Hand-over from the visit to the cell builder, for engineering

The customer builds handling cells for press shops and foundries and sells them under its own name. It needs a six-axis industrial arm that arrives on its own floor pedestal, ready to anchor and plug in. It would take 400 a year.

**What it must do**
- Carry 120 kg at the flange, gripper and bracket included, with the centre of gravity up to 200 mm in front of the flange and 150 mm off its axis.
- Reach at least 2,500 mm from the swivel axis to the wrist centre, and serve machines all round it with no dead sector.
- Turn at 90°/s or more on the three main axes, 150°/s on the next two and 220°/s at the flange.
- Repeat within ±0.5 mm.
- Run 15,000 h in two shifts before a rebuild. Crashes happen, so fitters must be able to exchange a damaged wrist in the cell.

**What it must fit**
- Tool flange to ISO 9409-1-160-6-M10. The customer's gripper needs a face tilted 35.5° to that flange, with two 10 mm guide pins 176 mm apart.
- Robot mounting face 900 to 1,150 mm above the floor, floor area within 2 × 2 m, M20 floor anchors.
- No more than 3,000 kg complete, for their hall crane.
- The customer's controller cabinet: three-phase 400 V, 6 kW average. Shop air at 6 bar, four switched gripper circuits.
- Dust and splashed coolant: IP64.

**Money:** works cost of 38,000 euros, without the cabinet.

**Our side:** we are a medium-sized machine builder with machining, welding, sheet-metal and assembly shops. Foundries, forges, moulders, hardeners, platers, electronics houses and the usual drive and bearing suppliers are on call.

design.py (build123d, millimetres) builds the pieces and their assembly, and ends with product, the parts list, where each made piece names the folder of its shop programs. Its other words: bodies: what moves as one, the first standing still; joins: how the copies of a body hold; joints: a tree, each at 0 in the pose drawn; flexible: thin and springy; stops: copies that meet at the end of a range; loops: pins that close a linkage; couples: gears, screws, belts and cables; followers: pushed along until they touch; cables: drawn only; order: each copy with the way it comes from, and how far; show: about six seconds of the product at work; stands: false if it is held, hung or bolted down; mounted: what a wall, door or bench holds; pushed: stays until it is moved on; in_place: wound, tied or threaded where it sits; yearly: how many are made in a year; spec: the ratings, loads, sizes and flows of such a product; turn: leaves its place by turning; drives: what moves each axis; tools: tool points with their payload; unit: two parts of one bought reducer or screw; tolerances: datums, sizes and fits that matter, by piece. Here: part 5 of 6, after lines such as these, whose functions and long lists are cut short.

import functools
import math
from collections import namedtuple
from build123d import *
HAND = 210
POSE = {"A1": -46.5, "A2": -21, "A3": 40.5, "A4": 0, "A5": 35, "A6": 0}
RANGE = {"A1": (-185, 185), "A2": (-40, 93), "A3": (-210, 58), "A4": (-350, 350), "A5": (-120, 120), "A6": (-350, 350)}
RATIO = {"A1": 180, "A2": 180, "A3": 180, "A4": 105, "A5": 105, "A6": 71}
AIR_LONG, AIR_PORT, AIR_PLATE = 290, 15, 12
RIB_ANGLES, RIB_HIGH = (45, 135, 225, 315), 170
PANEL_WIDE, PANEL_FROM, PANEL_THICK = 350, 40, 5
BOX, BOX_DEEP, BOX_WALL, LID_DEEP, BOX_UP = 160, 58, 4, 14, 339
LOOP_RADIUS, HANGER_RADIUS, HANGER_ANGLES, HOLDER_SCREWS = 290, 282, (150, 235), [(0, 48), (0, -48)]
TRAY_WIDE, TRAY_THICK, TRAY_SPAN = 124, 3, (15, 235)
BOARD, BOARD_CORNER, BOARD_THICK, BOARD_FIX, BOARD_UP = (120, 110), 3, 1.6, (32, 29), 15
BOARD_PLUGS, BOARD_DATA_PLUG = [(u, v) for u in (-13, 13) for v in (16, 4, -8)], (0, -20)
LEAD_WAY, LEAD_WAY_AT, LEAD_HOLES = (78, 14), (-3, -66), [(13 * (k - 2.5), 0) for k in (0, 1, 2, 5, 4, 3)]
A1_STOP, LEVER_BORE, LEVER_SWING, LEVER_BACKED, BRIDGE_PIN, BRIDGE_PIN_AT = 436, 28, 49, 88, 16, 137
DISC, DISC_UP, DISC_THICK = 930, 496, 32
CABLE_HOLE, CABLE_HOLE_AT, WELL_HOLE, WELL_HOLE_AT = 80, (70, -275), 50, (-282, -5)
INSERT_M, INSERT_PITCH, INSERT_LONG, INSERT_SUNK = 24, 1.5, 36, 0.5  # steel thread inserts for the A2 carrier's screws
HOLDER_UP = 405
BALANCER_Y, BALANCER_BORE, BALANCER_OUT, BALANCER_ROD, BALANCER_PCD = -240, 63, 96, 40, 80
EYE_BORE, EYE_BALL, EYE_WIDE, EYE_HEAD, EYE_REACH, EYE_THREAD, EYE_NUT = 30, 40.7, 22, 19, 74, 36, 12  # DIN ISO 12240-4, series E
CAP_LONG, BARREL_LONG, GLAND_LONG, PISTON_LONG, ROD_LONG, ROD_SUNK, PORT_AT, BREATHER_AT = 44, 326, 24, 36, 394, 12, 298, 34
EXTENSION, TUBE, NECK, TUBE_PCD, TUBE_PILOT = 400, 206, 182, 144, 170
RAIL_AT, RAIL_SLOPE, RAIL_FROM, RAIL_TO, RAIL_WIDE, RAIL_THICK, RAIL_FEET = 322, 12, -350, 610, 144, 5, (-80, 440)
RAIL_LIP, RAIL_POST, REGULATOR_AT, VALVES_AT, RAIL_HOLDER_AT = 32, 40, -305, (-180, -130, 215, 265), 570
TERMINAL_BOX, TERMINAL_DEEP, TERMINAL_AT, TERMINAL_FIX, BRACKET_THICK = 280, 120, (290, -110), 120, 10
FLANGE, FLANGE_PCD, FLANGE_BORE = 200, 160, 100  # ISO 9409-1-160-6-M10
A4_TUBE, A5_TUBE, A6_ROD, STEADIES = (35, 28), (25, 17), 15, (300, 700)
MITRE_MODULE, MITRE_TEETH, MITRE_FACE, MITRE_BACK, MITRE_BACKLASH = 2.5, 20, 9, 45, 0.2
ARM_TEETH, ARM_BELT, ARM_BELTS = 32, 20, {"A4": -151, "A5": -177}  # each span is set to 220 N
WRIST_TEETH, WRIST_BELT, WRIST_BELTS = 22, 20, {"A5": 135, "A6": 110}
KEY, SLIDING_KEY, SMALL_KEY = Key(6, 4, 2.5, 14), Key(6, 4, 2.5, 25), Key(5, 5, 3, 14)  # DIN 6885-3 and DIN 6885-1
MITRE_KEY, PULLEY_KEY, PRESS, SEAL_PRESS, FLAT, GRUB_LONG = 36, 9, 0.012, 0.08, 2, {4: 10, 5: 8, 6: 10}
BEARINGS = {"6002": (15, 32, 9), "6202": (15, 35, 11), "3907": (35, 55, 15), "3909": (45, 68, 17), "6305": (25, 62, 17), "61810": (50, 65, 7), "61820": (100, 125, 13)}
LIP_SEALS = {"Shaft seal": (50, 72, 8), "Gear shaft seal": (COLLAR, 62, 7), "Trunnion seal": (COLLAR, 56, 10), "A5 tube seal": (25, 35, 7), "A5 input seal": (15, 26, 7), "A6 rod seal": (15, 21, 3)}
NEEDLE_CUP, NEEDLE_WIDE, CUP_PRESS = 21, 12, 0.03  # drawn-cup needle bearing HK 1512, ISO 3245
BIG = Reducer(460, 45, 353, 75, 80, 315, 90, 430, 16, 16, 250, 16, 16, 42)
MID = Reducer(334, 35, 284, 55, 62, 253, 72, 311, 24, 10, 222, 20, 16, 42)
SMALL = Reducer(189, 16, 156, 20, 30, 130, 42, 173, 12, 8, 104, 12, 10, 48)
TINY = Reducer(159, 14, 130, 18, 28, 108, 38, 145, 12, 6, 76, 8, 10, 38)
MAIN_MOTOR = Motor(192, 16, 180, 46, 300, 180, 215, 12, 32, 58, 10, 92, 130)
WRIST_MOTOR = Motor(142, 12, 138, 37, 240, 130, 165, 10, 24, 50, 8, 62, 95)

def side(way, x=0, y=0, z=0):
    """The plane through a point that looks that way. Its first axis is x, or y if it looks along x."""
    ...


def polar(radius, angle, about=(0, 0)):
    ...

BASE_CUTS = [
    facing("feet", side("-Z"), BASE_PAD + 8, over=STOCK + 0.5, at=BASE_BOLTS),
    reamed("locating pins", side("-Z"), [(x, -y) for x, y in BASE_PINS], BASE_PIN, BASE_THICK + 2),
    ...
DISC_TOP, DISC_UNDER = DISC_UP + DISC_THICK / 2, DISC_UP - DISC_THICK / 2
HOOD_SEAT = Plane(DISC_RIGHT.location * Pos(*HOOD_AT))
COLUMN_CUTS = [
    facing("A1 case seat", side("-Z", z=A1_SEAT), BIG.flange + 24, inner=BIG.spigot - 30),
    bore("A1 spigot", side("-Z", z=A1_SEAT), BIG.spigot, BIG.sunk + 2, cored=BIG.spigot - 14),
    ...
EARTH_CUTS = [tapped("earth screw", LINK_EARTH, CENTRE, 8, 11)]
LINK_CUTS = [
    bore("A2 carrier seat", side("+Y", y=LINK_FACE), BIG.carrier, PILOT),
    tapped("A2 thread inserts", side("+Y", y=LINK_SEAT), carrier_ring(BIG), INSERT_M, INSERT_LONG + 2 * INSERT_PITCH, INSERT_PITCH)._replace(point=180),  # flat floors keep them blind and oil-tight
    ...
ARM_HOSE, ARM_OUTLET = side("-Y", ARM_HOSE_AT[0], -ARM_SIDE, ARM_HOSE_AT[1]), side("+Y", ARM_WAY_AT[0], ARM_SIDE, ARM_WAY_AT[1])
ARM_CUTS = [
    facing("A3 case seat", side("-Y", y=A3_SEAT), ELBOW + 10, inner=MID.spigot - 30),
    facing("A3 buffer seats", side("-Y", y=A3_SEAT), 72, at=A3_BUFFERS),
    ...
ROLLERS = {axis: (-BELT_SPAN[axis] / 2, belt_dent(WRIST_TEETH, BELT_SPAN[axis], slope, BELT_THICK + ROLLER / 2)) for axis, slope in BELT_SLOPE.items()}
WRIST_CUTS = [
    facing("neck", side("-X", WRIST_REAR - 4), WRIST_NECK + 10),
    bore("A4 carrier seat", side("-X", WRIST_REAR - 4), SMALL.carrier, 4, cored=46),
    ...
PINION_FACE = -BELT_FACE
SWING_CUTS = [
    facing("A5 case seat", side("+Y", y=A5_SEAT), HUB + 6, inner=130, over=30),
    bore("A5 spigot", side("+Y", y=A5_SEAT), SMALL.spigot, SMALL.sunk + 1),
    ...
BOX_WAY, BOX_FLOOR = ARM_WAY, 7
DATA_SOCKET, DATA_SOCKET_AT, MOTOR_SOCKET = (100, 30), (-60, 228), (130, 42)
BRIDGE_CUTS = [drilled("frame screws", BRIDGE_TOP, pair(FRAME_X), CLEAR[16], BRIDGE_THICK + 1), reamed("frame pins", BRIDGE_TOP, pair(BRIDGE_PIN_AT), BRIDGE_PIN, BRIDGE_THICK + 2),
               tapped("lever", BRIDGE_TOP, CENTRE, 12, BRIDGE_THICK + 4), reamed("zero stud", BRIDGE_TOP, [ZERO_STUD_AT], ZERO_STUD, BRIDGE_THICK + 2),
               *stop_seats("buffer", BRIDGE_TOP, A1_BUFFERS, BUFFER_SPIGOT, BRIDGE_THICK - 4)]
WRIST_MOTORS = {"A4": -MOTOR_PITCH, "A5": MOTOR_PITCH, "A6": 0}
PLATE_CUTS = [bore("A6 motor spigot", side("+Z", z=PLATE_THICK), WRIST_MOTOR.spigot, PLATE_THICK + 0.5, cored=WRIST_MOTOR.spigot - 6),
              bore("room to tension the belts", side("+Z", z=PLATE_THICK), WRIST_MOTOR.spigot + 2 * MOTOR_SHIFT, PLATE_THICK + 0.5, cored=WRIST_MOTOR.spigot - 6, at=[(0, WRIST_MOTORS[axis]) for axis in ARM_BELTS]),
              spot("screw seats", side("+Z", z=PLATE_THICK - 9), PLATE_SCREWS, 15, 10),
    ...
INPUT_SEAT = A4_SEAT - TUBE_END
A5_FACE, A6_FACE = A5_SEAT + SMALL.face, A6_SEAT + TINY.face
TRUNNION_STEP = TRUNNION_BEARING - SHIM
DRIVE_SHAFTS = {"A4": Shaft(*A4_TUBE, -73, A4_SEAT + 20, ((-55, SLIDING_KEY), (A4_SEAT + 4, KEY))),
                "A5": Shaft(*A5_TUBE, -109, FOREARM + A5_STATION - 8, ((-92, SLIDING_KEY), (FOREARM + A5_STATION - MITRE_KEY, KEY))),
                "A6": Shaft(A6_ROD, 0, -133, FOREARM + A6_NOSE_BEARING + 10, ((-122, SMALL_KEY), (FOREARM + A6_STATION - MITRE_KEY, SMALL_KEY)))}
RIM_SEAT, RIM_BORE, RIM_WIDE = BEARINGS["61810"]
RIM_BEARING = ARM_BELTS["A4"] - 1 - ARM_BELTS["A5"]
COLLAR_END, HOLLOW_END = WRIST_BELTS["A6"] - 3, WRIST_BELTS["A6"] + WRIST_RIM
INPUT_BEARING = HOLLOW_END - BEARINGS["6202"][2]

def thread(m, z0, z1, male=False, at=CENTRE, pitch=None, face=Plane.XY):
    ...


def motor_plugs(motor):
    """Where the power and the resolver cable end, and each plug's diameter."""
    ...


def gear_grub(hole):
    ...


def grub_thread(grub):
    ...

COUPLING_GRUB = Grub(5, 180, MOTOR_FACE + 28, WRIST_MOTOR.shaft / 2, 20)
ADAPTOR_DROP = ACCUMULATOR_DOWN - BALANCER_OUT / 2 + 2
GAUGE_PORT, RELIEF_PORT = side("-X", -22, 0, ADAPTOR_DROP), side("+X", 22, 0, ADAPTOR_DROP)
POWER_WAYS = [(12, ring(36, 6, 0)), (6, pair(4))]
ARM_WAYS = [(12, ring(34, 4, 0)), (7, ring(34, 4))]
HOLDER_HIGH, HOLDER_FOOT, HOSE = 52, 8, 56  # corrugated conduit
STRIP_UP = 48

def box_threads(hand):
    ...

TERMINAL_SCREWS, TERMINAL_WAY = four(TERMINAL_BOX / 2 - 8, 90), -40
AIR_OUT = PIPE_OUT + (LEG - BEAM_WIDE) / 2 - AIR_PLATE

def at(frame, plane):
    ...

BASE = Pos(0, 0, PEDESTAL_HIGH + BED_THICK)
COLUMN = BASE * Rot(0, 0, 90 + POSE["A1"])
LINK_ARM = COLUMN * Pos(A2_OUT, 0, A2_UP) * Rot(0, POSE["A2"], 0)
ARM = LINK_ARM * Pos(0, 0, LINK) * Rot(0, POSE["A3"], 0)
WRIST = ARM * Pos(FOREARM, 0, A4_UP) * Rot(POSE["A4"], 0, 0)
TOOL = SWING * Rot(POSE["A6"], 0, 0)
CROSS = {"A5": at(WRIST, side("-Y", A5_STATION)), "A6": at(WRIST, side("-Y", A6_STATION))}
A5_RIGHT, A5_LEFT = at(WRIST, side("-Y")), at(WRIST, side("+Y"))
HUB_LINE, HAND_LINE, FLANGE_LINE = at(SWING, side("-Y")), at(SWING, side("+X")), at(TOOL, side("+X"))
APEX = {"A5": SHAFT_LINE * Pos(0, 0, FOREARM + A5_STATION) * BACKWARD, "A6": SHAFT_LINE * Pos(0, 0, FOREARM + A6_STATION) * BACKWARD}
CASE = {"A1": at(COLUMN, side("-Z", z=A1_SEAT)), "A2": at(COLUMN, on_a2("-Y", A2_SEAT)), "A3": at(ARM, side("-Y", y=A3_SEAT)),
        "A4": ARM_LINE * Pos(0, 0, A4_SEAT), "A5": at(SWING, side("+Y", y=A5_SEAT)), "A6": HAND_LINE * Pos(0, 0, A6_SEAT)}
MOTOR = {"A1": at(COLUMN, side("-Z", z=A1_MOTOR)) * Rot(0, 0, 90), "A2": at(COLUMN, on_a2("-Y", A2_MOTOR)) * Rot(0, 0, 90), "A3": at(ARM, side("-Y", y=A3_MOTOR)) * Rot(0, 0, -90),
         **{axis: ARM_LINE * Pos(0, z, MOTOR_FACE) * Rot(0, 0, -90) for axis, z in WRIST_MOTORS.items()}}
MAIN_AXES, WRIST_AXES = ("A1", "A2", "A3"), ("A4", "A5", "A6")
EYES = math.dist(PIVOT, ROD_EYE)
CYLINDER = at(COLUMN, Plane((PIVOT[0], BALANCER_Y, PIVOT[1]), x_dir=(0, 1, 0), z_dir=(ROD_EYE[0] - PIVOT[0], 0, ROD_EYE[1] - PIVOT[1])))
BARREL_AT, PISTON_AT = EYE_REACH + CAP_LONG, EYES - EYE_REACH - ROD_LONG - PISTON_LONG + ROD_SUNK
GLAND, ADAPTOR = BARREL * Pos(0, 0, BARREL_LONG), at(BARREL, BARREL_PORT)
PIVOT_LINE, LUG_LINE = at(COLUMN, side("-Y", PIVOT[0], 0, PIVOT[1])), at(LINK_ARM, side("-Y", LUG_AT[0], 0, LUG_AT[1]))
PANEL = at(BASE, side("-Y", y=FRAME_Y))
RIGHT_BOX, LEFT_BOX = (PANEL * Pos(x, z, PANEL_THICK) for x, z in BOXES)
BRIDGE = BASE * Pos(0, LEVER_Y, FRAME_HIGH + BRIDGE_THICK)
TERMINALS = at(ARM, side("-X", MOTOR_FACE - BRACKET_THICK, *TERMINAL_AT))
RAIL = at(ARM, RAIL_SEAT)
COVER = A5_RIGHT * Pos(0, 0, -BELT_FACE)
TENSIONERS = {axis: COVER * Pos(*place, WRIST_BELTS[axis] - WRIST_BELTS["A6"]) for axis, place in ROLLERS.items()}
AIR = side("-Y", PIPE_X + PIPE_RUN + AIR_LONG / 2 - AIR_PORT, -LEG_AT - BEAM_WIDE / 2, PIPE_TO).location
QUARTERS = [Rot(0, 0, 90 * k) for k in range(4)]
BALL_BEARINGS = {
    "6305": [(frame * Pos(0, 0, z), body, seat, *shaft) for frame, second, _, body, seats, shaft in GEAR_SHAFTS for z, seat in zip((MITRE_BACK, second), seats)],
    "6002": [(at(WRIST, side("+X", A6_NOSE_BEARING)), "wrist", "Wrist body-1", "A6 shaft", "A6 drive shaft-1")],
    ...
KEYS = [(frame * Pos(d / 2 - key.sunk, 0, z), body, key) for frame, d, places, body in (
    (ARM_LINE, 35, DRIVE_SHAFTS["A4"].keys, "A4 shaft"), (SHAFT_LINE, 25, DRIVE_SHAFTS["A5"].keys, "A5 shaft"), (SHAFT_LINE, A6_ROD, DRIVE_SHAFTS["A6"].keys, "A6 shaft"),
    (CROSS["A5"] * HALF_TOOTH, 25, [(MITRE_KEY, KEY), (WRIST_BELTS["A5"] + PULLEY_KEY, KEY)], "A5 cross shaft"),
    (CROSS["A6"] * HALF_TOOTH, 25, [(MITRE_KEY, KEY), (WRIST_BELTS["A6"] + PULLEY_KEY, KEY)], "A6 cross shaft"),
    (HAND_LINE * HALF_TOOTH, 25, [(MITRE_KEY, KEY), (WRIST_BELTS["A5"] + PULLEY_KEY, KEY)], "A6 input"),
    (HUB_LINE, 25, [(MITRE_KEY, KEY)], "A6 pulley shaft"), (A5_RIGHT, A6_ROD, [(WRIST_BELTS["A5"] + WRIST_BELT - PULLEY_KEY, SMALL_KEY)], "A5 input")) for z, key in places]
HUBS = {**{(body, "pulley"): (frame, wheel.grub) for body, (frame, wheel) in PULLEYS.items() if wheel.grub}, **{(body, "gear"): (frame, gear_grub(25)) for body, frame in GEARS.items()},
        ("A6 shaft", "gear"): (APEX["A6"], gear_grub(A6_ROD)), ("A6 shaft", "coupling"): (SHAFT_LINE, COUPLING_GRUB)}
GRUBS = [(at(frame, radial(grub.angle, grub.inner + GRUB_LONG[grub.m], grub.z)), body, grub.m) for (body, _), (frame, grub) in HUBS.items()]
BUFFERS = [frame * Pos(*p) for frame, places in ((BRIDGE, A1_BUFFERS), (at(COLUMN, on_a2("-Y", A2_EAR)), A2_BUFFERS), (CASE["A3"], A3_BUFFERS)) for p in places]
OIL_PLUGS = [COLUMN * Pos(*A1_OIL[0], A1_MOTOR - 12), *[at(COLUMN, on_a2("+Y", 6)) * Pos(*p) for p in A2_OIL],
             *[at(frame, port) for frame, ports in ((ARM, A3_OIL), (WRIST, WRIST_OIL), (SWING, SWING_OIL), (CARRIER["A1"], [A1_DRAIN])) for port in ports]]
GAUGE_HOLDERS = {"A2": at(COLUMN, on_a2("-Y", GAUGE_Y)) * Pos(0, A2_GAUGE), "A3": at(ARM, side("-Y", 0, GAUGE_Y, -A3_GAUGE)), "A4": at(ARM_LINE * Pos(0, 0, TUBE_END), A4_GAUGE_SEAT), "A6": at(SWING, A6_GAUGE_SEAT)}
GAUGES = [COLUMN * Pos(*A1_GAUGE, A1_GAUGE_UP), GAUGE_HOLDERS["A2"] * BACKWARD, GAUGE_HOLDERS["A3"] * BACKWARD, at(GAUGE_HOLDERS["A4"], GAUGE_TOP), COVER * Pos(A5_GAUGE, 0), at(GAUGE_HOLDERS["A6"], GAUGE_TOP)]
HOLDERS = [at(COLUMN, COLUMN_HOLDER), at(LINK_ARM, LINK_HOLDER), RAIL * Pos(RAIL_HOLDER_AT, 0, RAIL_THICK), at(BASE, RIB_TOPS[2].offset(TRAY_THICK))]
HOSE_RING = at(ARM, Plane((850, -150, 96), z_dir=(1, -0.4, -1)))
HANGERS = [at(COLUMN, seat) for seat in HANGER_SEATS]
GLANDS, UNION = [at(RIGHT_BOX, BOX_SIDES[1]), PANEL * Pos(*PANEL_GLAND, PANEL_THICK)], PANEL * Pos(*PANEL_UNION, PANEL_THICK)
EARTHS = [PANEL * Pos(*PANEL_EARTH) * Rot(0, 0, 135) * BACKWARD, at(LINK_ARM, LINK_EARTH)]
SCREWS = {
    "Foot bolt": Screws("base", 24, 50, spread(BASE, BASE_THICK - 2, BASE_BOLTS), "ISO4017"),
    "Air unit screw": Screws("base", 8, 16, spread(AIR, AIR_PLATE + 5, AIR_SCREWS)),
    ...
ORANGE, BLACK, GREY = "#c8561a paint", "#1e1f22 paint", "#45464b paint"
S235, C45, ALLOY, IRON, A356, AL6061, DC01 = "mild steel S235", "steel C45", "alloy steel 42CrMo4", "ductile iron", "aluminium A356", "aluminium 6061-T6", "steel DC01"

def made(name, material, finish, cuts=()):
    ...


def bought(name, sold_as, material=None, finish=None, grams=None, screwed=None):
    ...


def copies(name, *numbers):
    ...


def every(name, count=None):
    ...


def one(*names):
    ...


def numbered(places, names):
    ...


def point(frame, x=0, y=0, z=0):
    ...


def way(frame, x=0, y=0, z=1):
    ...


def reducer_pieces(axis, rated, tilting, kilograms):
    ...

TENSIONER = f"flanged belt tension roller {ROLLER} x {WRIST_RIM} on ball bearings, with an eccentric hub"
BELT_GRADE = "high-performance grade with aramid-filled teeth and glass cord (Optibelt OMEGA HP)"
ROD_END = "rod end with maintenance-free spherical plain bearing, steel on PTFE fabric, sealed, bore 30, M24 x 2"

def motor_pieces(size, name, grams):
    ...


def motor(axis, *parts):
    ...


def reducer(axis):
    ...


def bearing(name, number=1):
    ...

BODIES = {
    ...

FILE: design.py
    "hand": one("Swing housing", "A5 reducer case", "A6 reducer case", "Trunnion", "Trunnion seal", "Gear shaft seal-3", "Bearing retainer-3", "Wrist O-ring-2", "Flange O-ring", "Wrist gauge holder-2", "Zeroing cartridge-6")
    + copies("Bearing shim", 4, 5) + copies("Oil plug", 8, 9),
    "flange": one("Tool flange", "A6 reducer carrier", "Tool pin", "Tool plate", "Hose stay", "Tool ring") + every("Tool web", 2) + every("Guide pin", 2),
    **{f"{axis} rotor": motor(axis, "rotor") + one(f"{axis} reducer input") for axis in MAIN_AXES},
    **{f"{axis} rotor": motor(axis, "rotor") + one(f"{axis} motor pulley") for axis in ARM_BELTS},
    "A4 shaft": one("A4 drive shaft", "A4 pulley", "A4 reducer input", "A5 tube seal"),
    "A5 shaft": one("A5 drive shaft", "A5 pulley", "Mitre gear-1", "Gear shim-1", "A6 rod seal", "Needle bearing") + every("Outer steady bush", 2),
    "A6 shaft": one("A6 drive shaft", "Coupling", "Inner mitre gear", "Inner gear shim", "Thrust sleeve", "Short thrust sleeve") + motor("A6", "rotor") + every("Inner steady bush", 2),
    "A5 cross shaft": one("Long gear shaft-1", "Mitre gear-2", "Gear shim-2", "Cross pulley-1"),
    "A6 cross shaft": one("Short gear shaft", "Mitre gear-3", "Gear shim-3", "Cross pulley-2"),
    "A5 input": one("A5 input shaft", "A5 input pulley", "A5 reducer input"),
    "A6 pulley shaft": one("A6 pulley shaft", "Mitre gear-4", "Gear shim-4", "A5 input seal", "Seal sleeve"),
    "A6 input": one("Long gear shaft-2", "Mitre gear-5", "Gear shim-5", "A6 reducer input")}
for name, kind in SCREWS.items():
    BODIES[kind.body] += every(name)
KEY_NAMES, GRUB_NAMES = numbered(KEYS, {KEY: "Key", SLIDING_KEY: "Sliding key", SMALL_KEY: "Small key"}), numbered(GRUBS, {6: "Hub set screw", 5: "Gear set screw", 4: "Pulley set screw"})
for name, (_, body, _) in zip(KEY_NAMES + GRUB_NAMES, KEYS + GRUBS):
    BODIES[body].append(name)
BEARING_FITS = []
for name, places in BALL_BEARINGS.items():
    for number, (_, outer_body, housing, inner_body, shaft) in enumerate(places, 1):
        for part, body, seat in zip(bearing(name, number), (outer_body, inner_body), (housing, shaft)):
            BODIES[body].append(part)
            BEARING_FITS.append([part, seat, "press"])


def joined(how, *pairs):
    return [[*one(a, b), how] for a, b in pairs]


def hinge(name, on, frame, direction=(0, 0, 1), moves=None, **more):
    return {"name": name, "type": "hinge", "on": on, "moves": moves or name, "at": point(frame), "axis": way(frame, *direction), **more}


def axis_joint(axis, on, moves, frame, direction):
    return hinge(axis, on, frame, direction, moves, range=[limit - POSE[axis] for limit in RANGE[axis]])


def put(names, frame=Pos(), travel=60, direction=(0, 0, 1)):
    """Comes in against that direction of the frame."""
    return {"put": [names] if names[0] == "@" else one(names) if isinstance(names, str) else names, "from": way(frame, *direction), "travel": travel}


def led(names, frame, *moves):
    """Comes in by several straight moves, given from its place outward."""
    return {"put": [names] if names[0] == "@" else one(names), "path": [list(Vector(point(frame, *move)) - frame.position) for move in moves]}


def screwed(*names, beyond=40):
    """One step for the screws of each name that point the same way."""
    steps = {}
    for name in names:
        for copy, seat in zip(every(name), SCREWS[name].seats):
            steps.setdefault((name, *(round(v, 3) + 0 for v in way(seat))), {**put([copy], seat, SCREWS[name].long + beyond), "put": []})["put"].append(copy)
    return list(steps.values())


def slipped_in(name, out, aside):
    """Screws of a ring that come in from either side, and then along their own axes."""
    seats = SCREWS[name].seats
    middle = sum((seat.position for seat in seats), Vector()) / len(seats)
    return [{"put": [copy for copy, seat in zip(every(name), seats) if (seat.position - middle).dot(move) > 0], "path": [list(Vector(way(seats[0])) * out), list(move)]} for move in (aside, -aside)]


def group(name, first, *steps):
    return {"group": name, "steps": [{"put": one(first) if isinstance(first, str) else first}, *steps]}


def key_in(number):
    return put(KEY_NAMES[number - 1], KEYS[number - 1][0], 20, (1, 0, 0))


def locked(body, hub="pulley"):
    """The set screw of that body's pulley, gear or coupling."""
    number = list(HUBS).index((body, hub))
    return put(GRUB_NAMES[number], GRUBS[number][0], 34)


def tensioned(axis):
    number = list(ROLLERS).index(axis) + 1
    return [{**led("Tension roller", COVER, (0, 8, 0), (0, 0, 60)), "put": copies("Tension roller hub", number) + copies("Tension roller", number)}, *screwed(f"{axis} roller screw, thread lock")]


def gear_shaft(name, shaft, frame, number, seal, first_key):
    return group(name, shaft, put(bearing("6305", 2 * number - 1), frame, 60, BACK), put(f"Gear shaft seal-{seal}", frame, 90), put(bearing("6305", 2 * number), frame, 90), put(f"Gear shim-{number}", frame, 50, BACK),
                 key_in(first_key), key_in(first_key + 1), put(f"Mitre gear-{number}", frame, 50, BACK), locked(name, hub="gear"))


def gauged(axis, holder, direction=(0, 0, 1)):
    """An axis's cartridge is screwed into its holder, and that on to its seat."""
    number = list(POSE).index(axis)
    return [group(f"{axis} gauge", holder, put(f"Zeroing cartridge-{number + 1}", GAUGES[number])), put(f"@{axis} gauge", GAUGE_HOLDERS[axis], 60, direction), *screwed(f"{axis} gauge screw")]


def sealed(axis, o_ring):
    return group(f"{axis} reducer", reducer(axis), put(o_ring, CASE[axis], 260, BACK))


BACK = (0, 0, -1)
BOARD_TOP = BOX_FLOOR + BOARD_UP + BOARD_THICK + 1


def on(body, frame, place, direction):
    return [body, point(frame, *place), way(frame, *direction)]


def round_trunk(body, radius, z, angles, turning):
    return [on(body, BASE, (*polar(radius, angle), z), (*polar(turning, angle + 90), 0)) for angle in angles]


def strand(route, radius, angle):
    """One cable of a bundle, at a radius and an angle from its centre line."""
    across, points = Vector(0, 0, 1), []
    for body, place, direction in route:
        along = Vector(direction)
        if points and (turning := Vector(points[-1][2]).cross(along)).length > 1e-6:
            across = across.rotate(Axis((0, 0, 0), turning), Vector(points[-1][2]).get_angle(along))
        u, v = polar(radius, angle)
        points.append([body, list(Vector(place) + across * u + along.cross(across) * v), direction])
    return points


LOOP_LOW, LOOP_HIGH = RIB_HIGH + TRAY_THICK + HOSE / 2 + 1, DISC_UNDER - HOLDER_HIGH + 2
A1_LOOP = [*[on("base", HOLDERS[3], (u, 0, HOLDER_HIGH), (1, 0, 0)) for u in (-20, 20)], *round_trunk("base", LOOP_RADIUS, LOOP_LOW, (180, 140, 105), -1),
           on("base", BASE, (*polar(LOOP_RADIUS - 4, 82), (LOOP_LOW + LOOP_HIGH) / 2), (0, 0, 1)), *round_trunk("column", HANGER_RADIUS, LOOP_HIGH, (105, 150), 1),
           *[on("column", HANGERS[0], (u, 0, HOLDER_HIGH), (1, 0, 0)) for u in (-20, 20)]]
SHOULDER_HOSE = [on("column", HOLDERS[0], (-20, 0, HOLDER_HIGH), (1, 0, 0)), on("column", HOLDERS[0], (20, 0, HOLDER_HIGH), (1, 0, 0)), on("link arm", LINK_ARM, (10, -335, -40), (0, 0, 1)), on("link arm", LINK_ARM, (10, -335, 160), (0, 0, 1))]
ELBOW_HOSE = [on("link arm", LINK_ARM, (-10, -325, 720), (0, -0.2, 1)), on("link arm", LINK_ARM, (14, -378, 880), (0.35, -0.4, 1)), on("link arm", LINK_ARM, (180, -392, 978), (1, 0.5, -0.15)),
              *[on("forearm", at(ARM, ARM_HOSE), (0, 0, z), BACK) for z in (30, -20)]]
TO_WELL = [*A1_LOOP, *[on("column", COLUMN, (*WELL_HOLE_AT, z), (0, 0, 1)) for z in (DISC_UNDER - 5, DISC_TOP + 30)]]
TO_DISC = [*A1_LOOP, *round_trunk("column", HANGER_RADIUS, LOOP_HIGH, [235], 1), *[on("column", HANGERS[1], (u, 0, HOLDER_HIGH), (1, 0, 0)) for u in (-20, 20)],
           *round_trunk("column", HANGER_RADIUS, LOOP_HIGH - 8, [312], 1), on("column", COLUMN, (*CABLE_HOLE_AT, DISC_UP), (0, 0, 1))]
TO_LINK = [*TO_DISC, on("column", COLUMN, (140, -295, 552), (1, -0.3, 0.05)), *SHOULDER_HOSE]
LINK_SLACK = [on("link arm", LINK_ARM, place, (0, 0, 1)) for place in ((115, -315, 325), (-100, -315, 560))]
TO_FOREARM = [*TO_LINK, *LINK_SLACK, *ELBOW_HOSE, on("forearm", ARM, (260, -5, 108), (-0.35, 1, 0.55))]
# The two outer conduits carry air and the tool cable. Their free ends are strapped to the holders and the rail
LOWER_CONDUIT = [on("column", HOLDERS[0], (-30, -60, 38), (1, -0.55, 0.1)), on("link arm", LINK_ARM, (20, -452, -60), (0.15, -0.2, 1)),
                 on("link arm", LINK_ARM, (55, -462, 170), (0.15, 0, 1)), on("link arm", LINK_ARM, (80, -449, HOLDER_UP - 30), (0, 0.1, 1))]
UPPER_CONDUIT = [on("link arm", HOLDERS[1], (-70, 10, HOLDER_HIGH), (1, -0.2, 0)), on("link arm", HOLDERS[1], (20, 0, HOLDER_HIGH), (1, -0.1, 0)), on("link arm", HOLDERS[1], (230, -75, HOLDER_HIGH + 10), (1, -0.1, 0)),
                 on("link arm", LINK_ARM, (440, -510, 480), (0.15, 0.1, 1)), on("forearm", ARM, (335, -150, 125), (-0.7, 0.8, 0.2))]
WEAR_RING = [on("forearm", HOSE_RING, (0, 0, z), (0, 0, 1)) for z in (-20, 20)]  # on the gripper's hose

def motor_cable(axis, signal):
    """From the power socket or the board in the base to the power or the resolver plug of one motor."""
    number = list(POSE).index(axis)
    (_, y, z), _ = motor_plugs(MAIN_MOTOR if axis in MAIN_AXES else WRIST_MOTOR)[signal]
    body = "column" if number < 2 else "forearm"
    if signal:
        plug, hole = Vector(BOARD_PLUGS[number]), Vector(LEAD_WAY_AT) + Vector(LEAD_HOLES[number])
        start = [on("base", RIGHT_BOX * Pos(plug), (0, 0, BOARD_TOP), (0, 0, 1)), on("base", RIGHT_BOX * Pos((plug + hole) / 2), (0, 0, 64 - 4 * (number % 3)), hole - plug),
                 *[on("base", RIGHT_BOX * Pos(hole), (0, 0, up), BACK) for up in (BOARD_TOP, -15)], on("base", BASE, (hole.X - 20, -280, 250 + plug.Y), (-1, 0.2, -0.15))]
    else:
        start = [on("base", LEFT_BOX, (-BOX / 2 - 10, 12.5 * (3, 5, 4, 2, 1, 0)[number] - 41, 40), (1, 0, 0)), *[on("base", LEFT_BOX, (*POWER_WAYS[0][1][number], up), BACK) for up in (BOX_FLOOR, -20)]]
    trunk = strand(TO_WELL, 10, 180 * number + 90 * signal) if number < 2 else strand(TO_FOREARM, 14, 90 * number + 45 * signal)
    if body == "forearm":
        trunk += [on(body, at(ARM, ARM_OUTLET), (*ARM_WAYS[signal][1][number - 2], out), (0, 0, 1)) for out in (-30, 5)]
    past = {"A1": [on("column", COLUMN, (-156, 104, 746 + 64 * signal), (1, 0, 0.25))],
            "A2": [on("column", COLUMN, (-160, 140, 770 + 16 * signal), (0.6, 1, 0)), on("column", COLUMN, (170, 250 + 16 * signal, 690), (1, 0, 0))],
            "A3": []}.get(axis, [on("forearm", ARM, (120, 190 + 14 * signal, 170 + 14 * number), (-1, 0, 0.3)), on("forearm", ARM, (-220, 130 + 14 * signal, 210 + 0.7 * WRIST_MOTORS.get(axis, 0)), (-1, -0.1, 0))])
    if axis in ("A4", "A6"):
        past.append(on(body, MOTOR[axis], (-116, y + 28, z + 14), (1, -0.3, -0.4)))
    plug = [on(body, MOTOR[axis], (x, y, z), (1, 0, 0)) for x in (-48, -20)]
    return {"d": 7 if signal else 12, "finish": "green rubber" if signal else "black rubber", "through": start + trunk + past + plug}


def hose(d, route, finish="#2b2d32 rubber"):
    return {"d": d, "finish": finish, "through": route}


def from_terminals(u, v):
    """Out of the terminal box and up to the valve rail."""
    return [on("forearm", TERMINALS, (38, 3 * v, 40), (-1, 0, 0)), on("forearm", TERMINALS, (u + TERMINAL_WAY, v, 0), BACK), on("forearm", TERMINALS, (u + TERMINAL_WAY, -80, -52 - v), (0, -1, 0)), on("forearm", TERMINALS, (u - 70, -400, -52 - v), (-0.2, -1, 0))]


def to_rail(angle):
    """Round A1 beside the motor cables, through both outer conduits, and up to the valve rail."""
    outside = [on("column", at(COLUMN, HOOD_SEAT), (50, -26, 36), (1, -0.6, 0)), *LOWER_CONDUIT, on("link arm", HOLDERS[1], (-50, 100, 30), (-1, 0, 0.2)), on("link arm", HOLDERS[1], (-115, 60, 46), (0, -1, 0.1)), *UPPER_CONDUIT,
               on("forearm", ARM, (305, -120, 200), (-0.1, 0.1, 1)), on("forearm", RAIL, (170, -104, 84), (-1, 0.1, 0))]
    return strand(TO_DISC, 23, angle) + strand(outside, 7, 2 * angle - 90)


def along_rail(*places):
    return [on("forearm", RAIL, (u, v, RAIL_THICK + 54), direction) for u, v, direction in places]


def valve_air(number):
    u, before = VALVES_AT[number], VALVES_AT[number - 1] + 19 if number else REGULATOR_AT + 58
    return [hose(10, along_rail((before, 0, (1, 0, 0)), (u - 19, 0, (1, 0, 0)))),
            hose(6, [*along_rail((u, -42, (0, -1, 0)), (u + 45, 7 * number - 88, (1, 0, 0)), (360, 7 * number - 88, (1, 0, 0))), on("forearm", HOLDERS[2], (-40, 7 * number - 19, HOLDER_HIGH), (1, 0, 0))])]


def from_strip(u):
    return [on("base", LEFT_BOX, (u, STRIP_UP - 13, 38), (0, -1, -0.2)), *[on("base", LEFT_BOX, (u, 0, up), BACK) for up in (BOX_FLOOR + 3, -20)]]


def to_lug(number, body):
    return [on(body, EARTHS[number], (x, 0, 4.6), (-1, 0, 0)) for x in (27, 14)]


def valve_lead(number):
    u = VALVES_AT[number]
    along = [on("forearm", RAIL, (u - 110, 88 + 8 * number, 70), (1, 0, 0.1))] if u > 0 else []
    return hose(6, [*from_terminals(*polar(10.5, 225 + 90 * number)), *along, on("forearm", RAIL, (u, 36, RAIL_THICK + 117), (0, -1, 0)), on("forearm", RAIL, (u, -4, RAIL_THICK + 117), (0, -1, 0))])


def bored(cuts):
    """Every bored seat is H7; those of the wrist's gear shafts are placed closely too."""
    return [{"at": list(cut.face.from_local_coords((u + cut.d / 2, v, -cut.depth / 2))), "size": "H7", **({"position": 0.08} if "bearing" in cut.name else {})}
            for cut in cuts if cut.kind in ("bore", "deep_bore") for u, v in cut.at]


def rounds(*seats):
    """Seats of a turned piece: diameter, height, band."""
    return [{"at": [0, -d / 2, z], "size": band} for d, z, band in seats]


# A seat that is drawn PRESS over its size and held js6 is k6; a bore that much under and held JS6 is M6.
FITS = {"Base": bored(BASE_CUTS), "Column": bored(COLUMN_CUTS), "Link arm": bored(LINK_CUTS), "Forearm housing": bored(ARM_CUTS), "Motor plate": bored(PLATE_CUTS[:1]),
        "Wrist body": bored(WRIST_CUTS), "Swing housing": bored(SWING_CUTS), "Stop bridge": bored(BRIDGE_CUTS),
        "Wrist input housing": rounds((TUBE_PILOT, 3, "H8"), (SMALL.spigot, INPUT_SEAT - 10, "H7")),
        "A5 cap": rounds((SMALL.carrier, A5_FACE - 1, "H7")),
        "Trunnion": rounds((100 + PRESS, PINION_FACE - 6, "js6"), (56, TRUNNION_STEP - 6, "H8"), (BEARINGS["6305"][1], PINION_FACE - 6, "H7")),
        "Tool flange": rounds((TINY.carrier, A6_FACE - 1, "H7"), (FLANGE_BORE, HAND - 4, "H7"), (FLANGE, HAND - 4, "h8")),
        "A4 pulley": rounds((RIM_BORE - PRESS, RIM_WIDE / 2, "JS6"), (55 - PRESS, 56, "JS6"), (45 + PRESS, 110, "js6")), "A5 pulley": rounds((RIM_SEAT + PRESS, RIM_BEARING + RIM_WIDE / 2, "js6"), (35 + PRESS, 85, "js6")),
        "A6 pulley shaft": rounds((25 + PRESS, MITRE_BACK + 8, "js6"), (26, INPUT_BEARING - 4, "H8"), (BEARINGS["6202"][1], HOLLOW_END - 4, "H7")),
        **{f"{size} gear shaft": rounds(*[(25 + PRESS, z, "js6") for z in (MITRE_BACK + 8, PINION_FACE - 8)]) for size in ("Long", "Short")},
        **{f"{axis} drive shaft": rounds((shaft.d + PRESS, 0, "js6")) for axis, shaft in DRIVE_SHAFTS.items()}, "A5 input shaft": rounds((A6_ROD + PRESS, 0, "js6")),
        "Rod pin": rounds((EYE_BORE + PRESS, -BALANCER_Y, "js6")), "Cylinder barrel": rounds((BALANCER_BORE, BARREL_LONG / 2, "H8"))}

product = {
    "name": "Six-axis industrial robot arm, 120 kg, on a pedestal",
    "yearly": 400,
    "pieces": {
        **{key: value for name in ("Foot plate", "Sole plate", "Leg", "Beam", "Gusset", "Foot gusset", "Top plate", "Bed plate", "Post", "Air plate", "Air pipe") for key, value in made(name, S235, GREY).items()},
        **made("Base", IRON, GREY), **made("Right shroud", DC01, BLACK), **made("Left shroud", DC01, BLACK), **made("Connector panel", S235, BLACK),
        **made("Stop bridge", ALLOY, BLACK), **made("Trailing stop", ALLOY, "blackened steel"), **made("Stop bush", C45, "blackened steel"), **made("Stop pin", ALLOY, "blackened steel"),
        **made("Cable tray", S235, "zinc steel"), **made("Zero stud", C45, "blackened steel"),
        **{key: value for name in ("A2 gauge holder", "A3 gauge holder", "Wrist gauge holder") for key, value in made(name, S235, "blackened steel").items()},
        **made("Resolver board", "FR4", "green plastic"),
        **made("Column", IRON, ORANGE), **made("Cable hood", DC01, GREY), **made("Link arm", A356, ORANGE, EARTH_CUTS + LINK_CUTS),
        "A2 thread insert": {"folder": "a2_thread_insert", "material": C45, "finish": "blackened steel", "threads": thread(INSERT_M, 0, INSERT_LONG, True, pitch=INSERT_PITCH) + thread(BIG.carrier_m, 0, INSERT_LONG)},
        **made("Pivot pin", ALLOY, "blackened steel"), **made("Pivot end plate", C45, "blackened steel"), **made("Rod pin", ALLOY, "blackened steel"),
        **made("Cylinder cap", C45, BLACK), **made("Cylinder barrel", "structural steel S355", BLACK), **made("Cylinder gland", "cast iron", BLACK), **made("Piston", "cast iron", "steel"), **made("Piston rod", C45, "chrome"),
        **made("Forearm housing", A356, ORANGE), **made("Forearm extension", A356, ORANGE), **made("Motor plate", AL6061, GREY), **made("Valve rail", S235, BLACK), **made("Box bracket", S235, BLACK),
        **made("Wrist input housing", AL6061, GREY), **made("Wrist body", A356, GREY), **made("Swing housing", A356, GREY), **made("Belt cover", A356, GREY), **made("A5 cap", C45, GREY),
        **{key: value for name in ("A4 drive shaft", "A5 drive shaft", "A6 drive shaft", "A4 motor pulley", "A5 motor pulley", "A4 pulley", "A5 pulley", "Cross pulley", "A5 input pulley", "Trunnion") for key, value in made(name, C45, "steel").items()},
        **{key: value for name in ("Long gear shaft", "Short gear shaft", "A6 pulley shaft", "A5 input shaft", "Seal sleeve") for key, value in made(name, ALLOY, "steel").items()},
        **{key: value for name in ("Outer steady bush", "Inner steady bush", "Thrust sleeve", "Short thrust sleeve") for key, value in made(name, "phosphor bronze", "bronze").items()},
        **made("Bearing retainer", S235, "zinc steel"), **made("Pulley retainer", S235, "zinc steel"), **made("Tool flange", C45, "blackened steel"),
        **made("Tool plate", S235, BLACK), **made("Tool web", S235, BLACK), **made("Hose stay", S235, BLACK), **made("Tool ring", AL6061, BLACK),
        # The main bearings take twice their tilting rating for a moment. A1 sees 10,400 N m at full reach, where the controller holds A2 to 2.4 rad/s2.
        **reducer_pieces("A1", 7000, 15000, (42, 66, 2)), **reducer_pieces("A2", 7000, 15000, (42, 66, 2.6)), **reducer_pieces("A3", 4900, 11000, (18, 37, 3.8)),
        **reducer_pieces("A4", 784, 2150, (3.2, 4.9, 0.4)), **reducer_pieces("A5", 784, 2150, (3.2, 5.2, 0.6)), **reducer_pieces("A6", 412, 1660, (2.1, 3.3, 0.3)),
        **motor_pieces("Main", "AC servo motor 400 V 5 kW, 36 N m at standstill, 3000 rpm, with 24 V brake 48 N m, resolver and thermistor", (7000, 12500, 8000, 2200, 300)),
        **motor_pieces("Wrist", "AC servo motor 400 V 2 kW, 11 N m at standstill, 3000 rpm, with 24 V brake 13 N m, resolver and thermistor", (3000, 5500, 2800, 1000, 300)),
        **{key: value for name, (hole, outside, wide) in BEARINGS.items() for part in ("outer", "inner")
           for key, value in bought(f"Bearing {name} {part} ring", f"BEARING {name}" if name in ("6002", "6202") else
                                    f"{'double-row ' * (name[0] == '3')}ball bearing {name}-{'2RZ/C3' if name == '61810' else '2RS'}, {hole} x {outside} x {wide}", "bearing steel 100Cr6", "steel").items()},
        **bought("Needle bearing", f"drawn-cup needle roller bearing HK 1512, {A6_ROD} x {NEEDLE_CUP} x {NEEDLE_WIDE}", "bearing steel 100Cr6", "steel", 11),
        **bought("Mitre gear", "mitre bevel gear, module 2.5, 20 teeth, case-hardened, bore 25 with keyway and tapped hub", "case-hardening steel 16MnCr5", "steel", 190, grub_thread(gear_grub(25))),
        **bought("Inner mitre gear", "mitre bevel gear, module 2.5, 20 teeth, case-hardened, bore 15 with keyway and tapped hub", "case-hardening steel 16MnCr5", "steel", 250, grub_thread(gear_grub(A6_ROD))),
        **bought("Arm belt", "toothed belt HTD 560-8M-20", "rubber CR", "black rubber", 65), **bought("A5 belt", f"toothed belt HTD 680-8M-{WRIST_BELT}, {BELT_GRADE}", "rubber CR", "black rubber", 80),
        **bought("A6 belt", f"toothed belt HTD 520-8M-{WRIST_BELT}, {BELT_GRADE}", "rubber CR", "black rubber", 60),
        **bought("Tension roller hub", TENSIONER, C45, "zinc steel", 88), **bought("Tension roller", TENSIONER, AL6061, "aluminium", 56), **bought("Roller spacer", "steel spacer 16 x 8.4 x 25", C45, "zinc steel", 28),
        **bought("Key", "parallel key DIN 6885-3, 6 x 4 x 14", C45, "steel", 2.4), **bought("Small key", "parallel key DIN 6885-1, 5 x 5 x 14", C45, "steel", 2.5),
        **bought("Sliding key", "parallel key DIN 6885-3, 6 x 4 x 25", C45, "steel", 4.5), **bought("Gear shim", "shim ring DIN 988, 25 x 35 x 0.5", DC01, "steel", 1.8),
        **bought("Inner gear shim", "shim ring DIN 988, 15 x 21 x 0.5", DC01, "steel", 0.7), **bought("Bearing shim", "shim ring DIN 988, 50 x 62 x 0.5", DC01, "steel", 4),
        **bought("Coupling", "rigid keyed shaft coupling, bores 24 and 15", C45, "blackened steel", 460, grub_thread(COUPLING_GRUB)),
        **bought("Large O-ring", f"ORING {BIG.spigot - 5}x3"), **bought("Elbow O-ring", f"ORING {MID.spigot - 5}x3"), **bought("Wrist O-ring", f"ORING {SMALL.spigot - 5}x3"),
        **bought("Flange O-ring", f"ORING {TINY.spigot - 5}x3"),
        **bought("Cylinder O-ring", f"O-ring {BALANCER_BORE - 5} x 3, NBR 90 Shore A", "rubber NBR", "black rubber", 1.7), **bought("Rod O-ring", f"O-ring {BALANCER_ROD - 5} x 3, NBR 90 Shore A", "rubber NBR", "black rubber", 1.1),
        **{key: value for name, (shaft, outside, wide) in LIP_SEALS.items()
           for key, value in bought(name, f"radial shaft seal {shaft} x {outside} x {wide}", "rubber FKM", "black rubber", round((outside ** 2 - shaft ** 2) * wide / 700)).items()},
        **bought("Piston seal", "polyurethane compact piston seal 63 x 52 x 4.2, ISO 7425-1, 400 bar", "TPU", "blue rubber", 5), **bought("Rod seal", "polyurethane rod seal 40 x 50 x 7, ISO 5597, 400 bar", "TPU", "blue rubber", 6),
        **bought("Rod wiper", "polyurethane rod wiper 40 x 48 x 5, ISO 6195", "TPU", "blue rubber", 3),
        **{f"{name} guide band": {"bought": f"bronze-filled PTFE guide tape 9.7 x 1.5, cut for {d} mm", "material": "PTFE", "finish": "brown plastic", "flexible": True} for name, d in (("Piston", BALANCER_BORE), ("Rod", BALANCER_ROD))},
        **bought("Port cap", "sealing cap 80 x 10", "rubber NBR", "black rubber", 50), **bought("Hub cap", "sealing cap 125 x 12", "rubber NBR", "#45464b rubber", 110),
        **bought("Oil plug", "magnetic oil plug DIN 908, M16 x 1.5, with sealing ring", C45, "zinc steel", 28, thread(16, 0, -12, True, pitch=1.5)),
        **bought("Zeroing cartridge", "capped gauge cartridge M8 with sprung pin", C45, "zinc steel", 14, thread(8, 0, -8, True)),
        **bought("Buffer", "polyurethane stop buffer 56 x 32 on a steel core with spigot", C45, "black rubber", 260), **bought("Wrist buffer", "polyurethane buffer pad 50 x 36 x 6", "TPU", "black rubber", 13),
        **bought("Lifting eye", "eye bolt DIN 580, M16", C45, "blackened steel", 280, thread(16, 0, -27, True)),
        **bought("Rod end", ROD_END, C45, "blackened steel", 800, thread(24, 45, EYE_REACH + EYE_THREAD, True, pitch=2)), **bought("Rod end ball", ROD_END, "bearing steel 100Cr6", "chrome", 80),
        **bought("Accumulator elbow", "adjustable hydraulic elbow M16 x 1.5 to M24 x 1.5 with two ports M10 x 1, 315 bar", C45, "blackened steel", 900,
                 thread(16, 0, -12, True, pitch=1.5) + thread(24, 0, -18, pitch=1.5, face=side("-Y", 0, -22, ADAPTOR_DROP)) + thread(10, 0, -9, pitch=1, face=GAUGE_PORT) + thread(10, 0, -9, pitch=1, face=RELIEF_PORT)),
        **bought("Pressure gauge", "glycerine-filled pressure gauge 40 mm, 0 to 315 bar, M10 x 1", "stainless steel 304", "steel", 110, thread(10, 0, -8, True, pitch=1)),
        **bought("Relief valve", "sealed pressure relief cartridge, set to 230 bar, M10 x 1", C45, "zinc steel", 70, thread(10, 0, -8, True, pitch=1)),
        **bought("Accumulator clamp", "twin band clamp 96 and 136 with saddle", S235, "zinc steel", 420),
        **bought("Accumulator", "diaphragm accumulator 2 l, 250 bar", ALLOY, BLACK, 6100, thread(24, 0, -15, True, pitch=1.5)),
        **bought("Filling coupling", "hydraulic filling and bleeding coupling M16 x 1.5 with cap and sealing ring, 400 bar", C45, "zinc steel", 85, thread(16, 0, -12, True, pitch=1.5)),
        **bought("Breather", "sintered breather plug M8", "sintered bronze", "bronze", 8, thread(8, 0, -8, True)),
        **bought("Resolver box", "die-cast enclosure 160 x 160 x 72, drilled for board and gland", "aluminium A380", "#7c8086 paint", 900, box_threads(1)),
        **bought("Junction box", "die-cast enclosure 160 x 160 x 72, drilled for terminals and socket", "aluminium A380", "#7c8086 paint", 880, box_threads(-1)),
        **bought("Box lid", "lid with gasket for die-cast enclosure 160 x 160", "aluminium A380", "#7c8086 paint", 320),
        **bought("Standoff", "hexagon standoff M3 x 15, male and female", "brass C360", "brass", 3, thread(3, 0, -5, True) + thread(3, BOARD_UP, BOARD_UP - 8)),
        **bought("Terminal strip", "terminal strip, 12 ways of 10 mm2, 690 V 57 A", "PA6", "grey plastic", 260),
        **bought("Power socket", "modular heavy-duty socket for motors and brakes, 690 V, 9 poles 70 A and earth, 12 poles 25 A", "aluminium A380", "#9a9da1 paint", 240), **bought("Data socket", "heavy-duty data socket, 14 poles, 50 V 5 A", "aluminium A380", "#9a9da1 paint", 110),
        **bought("Cable gland", "cable gland M16 x 1.5", "brass C360", "nickel", 35, thread(16, 0, -6, True, pitch=1.5)),
        **bought("Air union", "bulkhead hose union M22 x 1.5", "brass C360", "nickel", 90, thread(22, 0, -12, True, pitch=1.5)),
        **{key: value for name, d in (("Large grommet", CABLE_HOLE), ("Small grommet", WELL_HOLE)) for key, value in bought(name, f"long push-in cable grommet for a {d} mm hole", "rubber NBR", "black rubber", d / 2).items()},
        **{key: value for name, count, grams in (("Resolver lead insert", 6, 12), ("Motor cable insert", 8, 45), ("Forearm cable insert", 8, 70), ("Tool cable insert", 6, 25))
           for key, value in bought(name, f"split sealing grommet with strain relief for {count} cables, IP 65", "rubber NBR", "black rubber", grams).items()},
        **bought("Conduit fitting", "sealed wall fitting for 56 mm conduit, IP 65", "rubber NBR", "black rubber", 45), **bought("Cable hanger", "end clamp for the energy chain", AL6061, BLACK, 240),
        **bought("Earth lug", "tubular cable lug 10 mm2, M8", "copper", "nickel", 6),
        **bought("Terminal box", "sheet steel terminal box 280 x 280 x 120 with terminals", DC01, GREY, 3400, thread(5, TERMINAL_DEEP, TERMINAL_DEEP - 6, at=TERMINAL_SCREWS)),
        **bought("Terminal box lid", "lid with gasket for terminal box 280 x 280", DC01, GREY, 1100),
        **bought("Solenoid valve", "5/2 solenoid air valve 24 V 3 W", AL6061, "#33363d paint", 650), **bought("Pressure regulator", "air pressure regulator with gauge", AL6061, "#33363d paint", 1200),
        **bought("Air service unit", "air filter, regulator and lubricator on a bracket", AL6061, GREY, 3200), **bought("Pipe clamp", "steel pipe clamp 22 with weld plate", S235, GREY, 900),
        **bought("Hose holder", "hose holder for 56 mm conduit", AL6061, BLACK, 320),
        **bought("Base pin", "ISO2338 20x40"), **bought("Bridge pin", "ISO2338 16x40"), **bought("Plate pin", "ISO2338 8x20"), **bought("Tool pin", "ISO2338 10x20"), **bought("Guide pin", "ISO2338 10x60"),
        **bought("Base diamond pin", "diamond locating pin 20 x 40, hardened and ground", C45, "steel", 82),
        **bought("Bridge diamond pin", "diamond locating pin 16 x 40, hardened and ground", C45, "steel", 52), **bought("Plate diamond pin", "diamond locating pin 8 x 20, hardened and ground", C45, "steel", 6),
        # All set screws go in with thread lock.
        **bought("Hub set screw", f"ISO4026 M6x{GRUB_LONG[6]}"), **bought("Gear set screw", f"ISO4026 M5x{GRUB_LONG[5]}"), **bought("Pulley set screw", f"ISO4026 M4x{GRUB_LONG[4]}"),
        **bought("A3 carrier washer", "ISO7089 M16"), **bought("Box washer", "ISO7089 M5"), **bought("Lock nut", "ISO7040 M8"), **bought("Rod end nut", "ISO4035 M24x2"),
        **{name: {"bought": f"{kind.standard} M{kind.m}x{kind.long}", "finish": "blackened steel"} for name, kind in SCREWS.items()}},
    "bodies": BODIES,
    "joins": [
        # MAG fillet welds
        *joined("weld", *[(f"Sole plate-{k}", f"Foot plate-{k}") for k in (1, 2)],
                *[(f"{name}-{k}", f"Sole plate-{sole}") for name in ("Leg", "Foot gusset") for k, sole in enumerate((1, 2, 2, 1), 1)],
                *[(f"Foot gusset-{k}", f"Leg-{k}") for k in range(1, 5)],
                *[joint for k in range(4) for end in (0, 1) for joint in ((f"Beam-{k + 1}", f"Leg-{(k + end) % 4 + 1}"), (f"Gusset-{2 * k + end + 1}", f"Leg-{(k + end) % 4 + 1}"), (f"Gusset-{2 * k + end + 1}", f"Beam-{k + 1}"))],
                *[(name, "Top plate") for name in every("Leg", 4) + every("Beam", 4) + every("Post", 2) + ["Bed plate"]], ("Air plate", "Beam-3"), ("Pipe clamp-1", "Leg-3"), ("Pipe clamp-2", "Leg-3"),
                ("Tool web-1", "Tool plate"), ("Tool web-2", "Tool plate"), ("Hose stay", "Tool plate")),
        *joined("clamp", ("Air pipe", "Pipe clamp-1"), ("Air pipe", "Pipe clamp-2"), ("Cylinder barrel", "Accumulator clamp"), ("Accumulator", "Accumulator clamp")),
        *joined("glue", *[(f"{name}-{k}", seat) for k in (1, 2) for name, seat in (
            ("Wrist buffer", "Wrist body"), ("Outer steady bush", "A5 drive shaft"), ("Inner steady bush", "A6 drive shaft"))], ("Thrust sleeve", "A6 drive shaft"), ("Short thrust sleeve", "A6 drive shaft"),
                ("Seal sleeve", "A6 pulley shaft"), ("A4 drive shaft", "A4 reducer input"), ("Sliding key-1", "A4 drive shaft"), ("Sliding key-2", "A5 drive shaft"), ("Small key-1", "A6 drive shaft")),
        *BEARING_FITS,
        *joined("press", *[(f"{name}-{k}", seat) for k in (1, 2) for name, seat in (("Guide pin", "Tool ring"), ("Shaft seal", "Column"), ("Gear shaft seal", "Wrist body"))],
                ("Gear shaft seal-3", "Swing housing"), ("Trunnion seal", "Trunnion"), ("A5 input seal", "A6 pulley shaft"), ("A5 tube seal", "A4 reducer input"), ("A6 rod seal", "A5 drive shaft"),
                ("Needle bearing", "A5 drive shaft"), ("Bridge pin", "Base"), ("Bridge diamond pin", "Base"), ("Zero stud", "Stop bridge"), ("Rod pin", "Rod end ball-2"),
                ("Base pin", "Bed plate"), ("Base diamond pin", "Bed plate"), ("Plate pin", "Forearm housing"), ("Plate diamond pin", "Forearm housing"), ("Tool pin", "Tool flange"),
                ("Shaft seal-3", "Forearm housing"), ("Port cap-1", "Forearm housing"), ("Port cap-2", "Wrist body"), ("Hub cap", "A5 cap"),
                ("Large grommet", "Column"), ("Small grommet", "Column"), ("Resolver lead insert", "Resolver box"), ("Motor cable insert", "Junction box"),
                ("Forearm cable insert", "Forearm housing"), ("Conduit fitting", "Forearm housing"), ("Tool cable insert", "Terminal box"))],
    "joints": [
        axis_joint("A1", "base", "column", CASE["A1"], BACK), axis_joint("A2", "column", "link arm", CASE["A2"], BACK), axis_joint("A3", "link arm", "forearm", CASE["A3"], BACK),
        axis_joint("A4", "forearm", "wrist", CASE["A4"], (0, 0, 1)), axis_joint("A5", "wrist", "hand", WRIST, (0, 1, 0)), axis_joint("A6", "hand", "flange", CASE["A6"], (0, 0, 1)),
        *[hinge(f"{axis} rotor", body, MOTOR[axis], BACK) for axis, body in zip(MAIN_AXES, ("column", "column", "forearm"))],
        hinge("A4 rotor", "forearm", MOTOR["A4"]), hinge("A5 rotor", "forearm", MOTOR["A5"]),
        hinge("A4 shaft", "forearm", CASE["A4"]), hinge("A5 shaft", "wrist", APEX["A5"], BACK), hinge("A6 shaft", "wrist", APEX["A6"], BACK),
        hinge("A5 cross shaft", "wrist", CROSS["A5"]), hinge("A6 cross shaft", "wrist", CROSS["A6"]), hinge("A5 input", "hand", A5_RIGHT),
        hinge("A6 pulley shaft", "hand", HUB_LINE), hinge("A6 input", "hand", HAND_LINE),
        *[hinge(f"{axis} roller", "wrist", frame) for axis, frame in TENSIONERS.items()],
        hinge("trailing stop", "base", BRIDGE, range=[-LEVER_SWING, LEVER_SWING]),
        hinge("cylinder", "column", CYLINDER, (1, 0, 0)),
        {"name": "rod", "type": "slide", "on": "cylinder", "moves": "rod", "at": point(GLAND), "axis": way(CYLINDER), "range": [BARREL_AT + 11 - PISTON_AT, BARREL_AT + BARREL_LONG - 16 - PISTON_LONG - PISTON_AT]}],
    "loops": [{"between": ["rod", "link arm"], "at": point(CYLINDER, z=EYES), "axis": way(CYLINDER, 1, 0, 0)}],
    # The end stops of A1 to A3 hold their drives' peak torque; after a crash at speed their buffers are renewed.
    "stops": [{"joint": "trailing stop", "at": LEVER_SWING, "between": ["Trailing stop-1", "Buffer-1"]}, {"joint": "trailing stop", "at": -LEVER_SWING, "between": ["Trailing stop-1", "Buffer-2"]}],
    "followers": [{"joint": "trailing stop", "between": ["Trailing stop-1", "Stop pin-1"], "pushed": True}],

    "couples": [
        *[{"follows": f"{axis} rotor", "drive": axis, "ratio": sense * RATIO[axis], "between": one(f"{axis} reducer input", f"{axis} reducer {part}"), "unit": True}
          for axis, sense, part in (("A1", -1, "carrier"), ("A2", 1, "carrier"), ("A3", -1, "carrier"))],
        {"follows": "A4 shaft", "drive": "A4", "ratio": RATIO["A4"], "between": one("A4 reducer input", "A4 reducer carrier"), "unit": True},
        {"follows": "A4 rotor", "drive": "A4 shaft", "between": one("A4 motor pulley", "A4 pulley"), "belt": "Arm belt-1"},
        {"follows": "A5 input", "drive": "A5", "ratio": RATIO["A5"], "between": one("A5 reducer input", "A5 reducer carrier"), "unit": True},
        {"follows": "A5 cross shaft", "drive": "A5 input", "between": one("Cross pulley-1", "A5 input pulley"), "belt": "A5 belt-1"},
        {"follows": "A5 shaft", "drive": "A5 cross shaft", "ratio": 1, "between": one("Mitre gear-1", "Mitre gear-2")},
        {"follows": "A5 rotor", "drive": "A5 shaft", "between": one("A5 motor pulley", "A5 pulley"), "belt": "Arm belt-2"},
        {"follows": "A6 input", "drive": "A6", "ratio": RATIO["A6"], "between": one("A6 reducer input", "A6 reducer carrier"), "unit": True},
        {"follows": "A6 pulley shaft", "drive": "A6 input", "ratio": -1, "between": one("Mitre gear-4", "Mitre gear-5")},
        {"follows": "A6 cross shaft", "drive": "A6 pulley shaft", "between": one("Cross pulley-2", "A6 pulley shaft"), "belt": "A6 belt-1"},
        {"follows": "A6 shaft", "drive": "A6 cross shaft", "ratio": 1, "between": one("Inner mitre gear", "Mitre gear-3")},
        *[{"follows": f"{axis} roller", "drive": f"{axis} cross shaft", "between": [f"Tension roller-{k}", f"Cross pulley-{k}"], "belt": f"{axis} belt-1", "crossed": True} for k, axis in enumerate(ROLLERS, 1)]],
    # Rated is the motor's standstill torque through the gearing at 85 %, or the reducer's rating where that is less. The counterbalance adds 3,300 to 5,100 N m to A2 at the ends of its range.
    "drives": [{"joint": axis, "by": motor(axis, "stator", "rotor"), "rated": rated, "peak": peak, "speed": speed, "brake": True, **({"with": "A4"} if axis in ("A5", "A6") else {})} for axis, rated, peak, speed in (
        ("A1", 5500, 13000, 100), ("A2", 5500, 13000, 100), ("A3", 4900, 12000, 100), ("A4", 780, 1900, 165), ("A5", 780, 1900, 165), ("A6", 410, 1000, 250))],
    "tools": [{"on": "Tool flange-1", "at": point(TOOL, HAND), "payload_kg": 120}],
    # Supply, all from the controller's cabinet, whose two-channel stop circuit cuts the drives and lets the brakes fall:
    #   servo drivers A4 to A6, 400 V three-phase, 8 A and 20 A for a second each: 25 A poles of the power socket, 12 mm cables (4 x 1.5 mm2)
    #   brake output, 24 V 6 A: power socket, terminal strip, one pair in each motor cable, to the six brakes
    #   earth: power socket, terminal strip, a core of each motor cable to its motor on column or forearm, 6 mm wires to the studs of panel and link arm
    #   logic supply, 24 V 0.5 A, fused on the board, and serial line: data socket, the grey 10 mm cable, resolver board
    #   resolvers and thermistors A1 to A6: inputs 1 to 6 of the resolver board, 7 mm cables
    #   tool supply, 24 V 2 A: data socket, 9 mm cable in the outer conduits, terminal box on the forearm, 6 mm leads to the four solenoid valves
    #   air, 6 bar: pipe, service unit, union in the panel, 10 mm hose in the outer conduits, regulator, valves, the gripper's hose
    "cables": [
        *[motor_cable(axis, signal) for axis in POSE for signal in (0, 1)],
        hose(HOSE, A1_LOOP), hose(HOSE, SHOULDER_HOSE), hose(HOSE, ELBOW_HOSE), hose(48, UPPER_CONDUIT), hose(44, LOWER_CONDUIT),
        hose(HOSE, [on("forearm", HOLDERS[2], (-40, 0, HOLDER_HIGH), (1, 0, 0)), on("forearm", HOLDERS[2], (40, 0, HOLDER_HIGH), (1, 0, 0)), *WEAR_RING,
                    on("base", COLUMN, (880, -120, 800), (-0.15, 0.1, -1)), on("base", COLUMN, (440, 150, 40), (-1, 0.5, -0.3))]), hose(HOSE + 20, WEAR_RING, "#33363d plastic"),
        hose(9, [on("base", LEFT_BOX, (-BOX / 2 - 10, -6, 25), (1, 0, 0)), on("base", LEFT_BOX, (-44, STRIP_UP - 13, 25), (0.1, 1, 0))]),
        hose(6, [*from_strip(4), on("base", PANEL, (-10, 200, -62), (0.4, -1, 0)), on("base", PANEL, (30, 122, -30), (1, -0.8, 0.4)), *to_lug(0, "base")], "yellow rubber"),
        hose(6, [*from_strip(-4), *strand(TO_LINK, 21, 315), on("link arm", LINK_ARM, (48, -305, 215), (1, 0.8, 0)), on("link arm", LINK_ARM, (70, -280, 150), BACK),
                 on("link arm", LINK_ARM, (70, -275, -10), (0, 0.3, -1)), *to_lug(1, "link arm")], "yellow rubber"),
        hose(10, [on("base", PANEL * Pos(5, 0), (*DATA_SOCKET_AT, PANEL_THICK + 10), BACK), on("base", PANEL * Pos(5, 0), (*DATA_SOCKET_AT, -8), BACK), on("base", PANEL, (-10, 224, -52), (1, 0, 0)),
                  on("base", GLANDS[1], (0, 0, -12), (0, 0, 1)), on("base", GLANDS[1], (0, 0, 28), (0, 0, 1)), on("base", PANEL, (170, 210, 75), (1, 0, -0.2)), on("base", PANEL, (255, 275, 36), (0, 1, -0.3)),
                  on("base", GLANDS[0], (0, 0, 28), BACK), on("base", GLANDS[0], (0, 0, -40), BACK), on("base", RIGHT_BOX, (*BOARD_DATA_PLUG, BOARD_TOP + 3), (-1, 0, -1))], "grey rubber"),
        hose(9, [on("base", PANEL * Pos(-5, 0), (*DATA_SOCKET_AT, PANEL_THICK + 10), BACK), on("base", PANEL * Pos(-5, 0), (*DATA_SOCKET_AT, -8), BACK), *to_rail(45),
                 on("forearm", RAIL, (20, 0, 100), (-0.5, 1, 0)), *[[body, place, list(-Vector(direction))] for body, place, direction in from_terminals(-15, 0)[::-1]]]),
        *[valve_lead(number) for number in range(len(VALVES_AT))],
        hose(9, [*from_terminals(0, 0), on("forearm", RAIL, (0, 92, 48), (1, -0.1, 0)), on("forearm", RAIL, (320, 84, 48), (1, -0.1, 0)), on("forearm", HOLDERS[2], (-40, 12, HOLDER_HIGH), (1, 0, 0))]),
        hose(15, [on("base", AIR, (AIR_LONG / 2 + 110, 0, AIR_PLATE + AIR_OUT), (1, 0, 0)), on("base", BASE, (160, -655, -65), (0, 0.2, 1)), on("base", BASE, (50, -585, 0), (-1, 1, 0.1)),
                  on("base", UNION, (-25, -90, 102), (0.3, 1, -0.35)), on("base", UNION, (0, 0, 30), BACK), on("base", UNION, (0, 0, 6), BACK)], "grey rubber"),
        hose(10, [on("base", UNION, (0, 0, 6), BACK), on("base", UNION, (0, 0, -16), BACK), on("base", BASE, (-50, -290, 190), (-1, 0.2, 0.25)), *to_rail(135),
                  *along_rail((REGULATOR_AT - 66, -92, (-1, 0, 0)), (REGULATOR_AT - 112, -46, (0, 1, 0)), (REGULATOR_AT - 58, 0, (1, 0, 0)))]),
        *[line for number in range(len(VALVES_AT)) for line in valve_air(number)]],
    "order": [
        {"put": every("Foot plate", 2)}, put(every("Sole plate", 2)), put(every("Leg", 4)), put(every("Foot gusset", 4), travel=1000), put(every("Beam", 4), travel=260),
        *[put(copies("Gusset", 2 * k + 1, 2 * k + 2), q, 200, (0, 1, 0)) for k, q in enumerate(QUARTERS)],
        put("Top plate"), put("Bed plate"), put(every("Post", 2)), put("Air plate", AIR), put(every("Pipe clamp", 2), AIR),
        put("Air pipe", travel=800), put("Air service unit", AIR, 30, (1, 0, 0)), *screwed("Air unit screw"),
        put(one("Base pin", "Base diamond pin")), put("Base", travel=450), *screwed("Foot bolt"), put("Cable tray", travel=300), put("Hose holder-4", travel=300), *screwed("Tray screw", "Base holder screw"),
        put(one("Bridge pin", "Bridge diamond pin")), put("Stop bridge"), *screwed("Bridge screw"), put("Zero stud"), put("Trailing stop"), put("Stop bush"), put(copies("Buffer", 1, 2)), *screwed("Lever screw", "A1 buffer screw"),
        sealed("A1", "Large O-ring-1"),
        group("column", "Column", put("@A1 reducer", CASE["A1"], 150), *screwed("A1 case screw"), put("Oil plug-10", CASE["A1"]), *[put(f"Cable hanger-{k}", hanger, 160) for k, hanger in enumerate(HANGERS, 1)], *screwed("Hanger screw"),
              put(copies("Buffer", 3, 4), BUFFERS[2]), *screwed("A2 buffer screw"), put("Lifting eye"), put("Zeroing cartridge-1"), *gauged("A2", "A2 gauge holder"), put(one("Large grommet", "Small grommet"), travel=400),
              put(one("Cable hood", "Hose holder-1"), HOLDERS[0]), *screwed("Hood screw", "Column holder screw"),
              put("Oil plug-1", travel=400), put(copies("Oil plug", 2, 3), OIL_PLUGS[1], 260), put("Pivot pin", PIVOT_LINE, 260), put("Pivot end plate-2", PIVOT_LINE, 60, BACK), screwed("Pivot screw, thread lock")[1]),
        put("@column", travel=200), *screwed("A1 carrier screw", beyond=400),
        put("Shaft seal-1", travel=400), put(motor("A1"), travel=600), *screwed("A1 motor screw"),
        sealed("A2", "Large O-ring-2"),
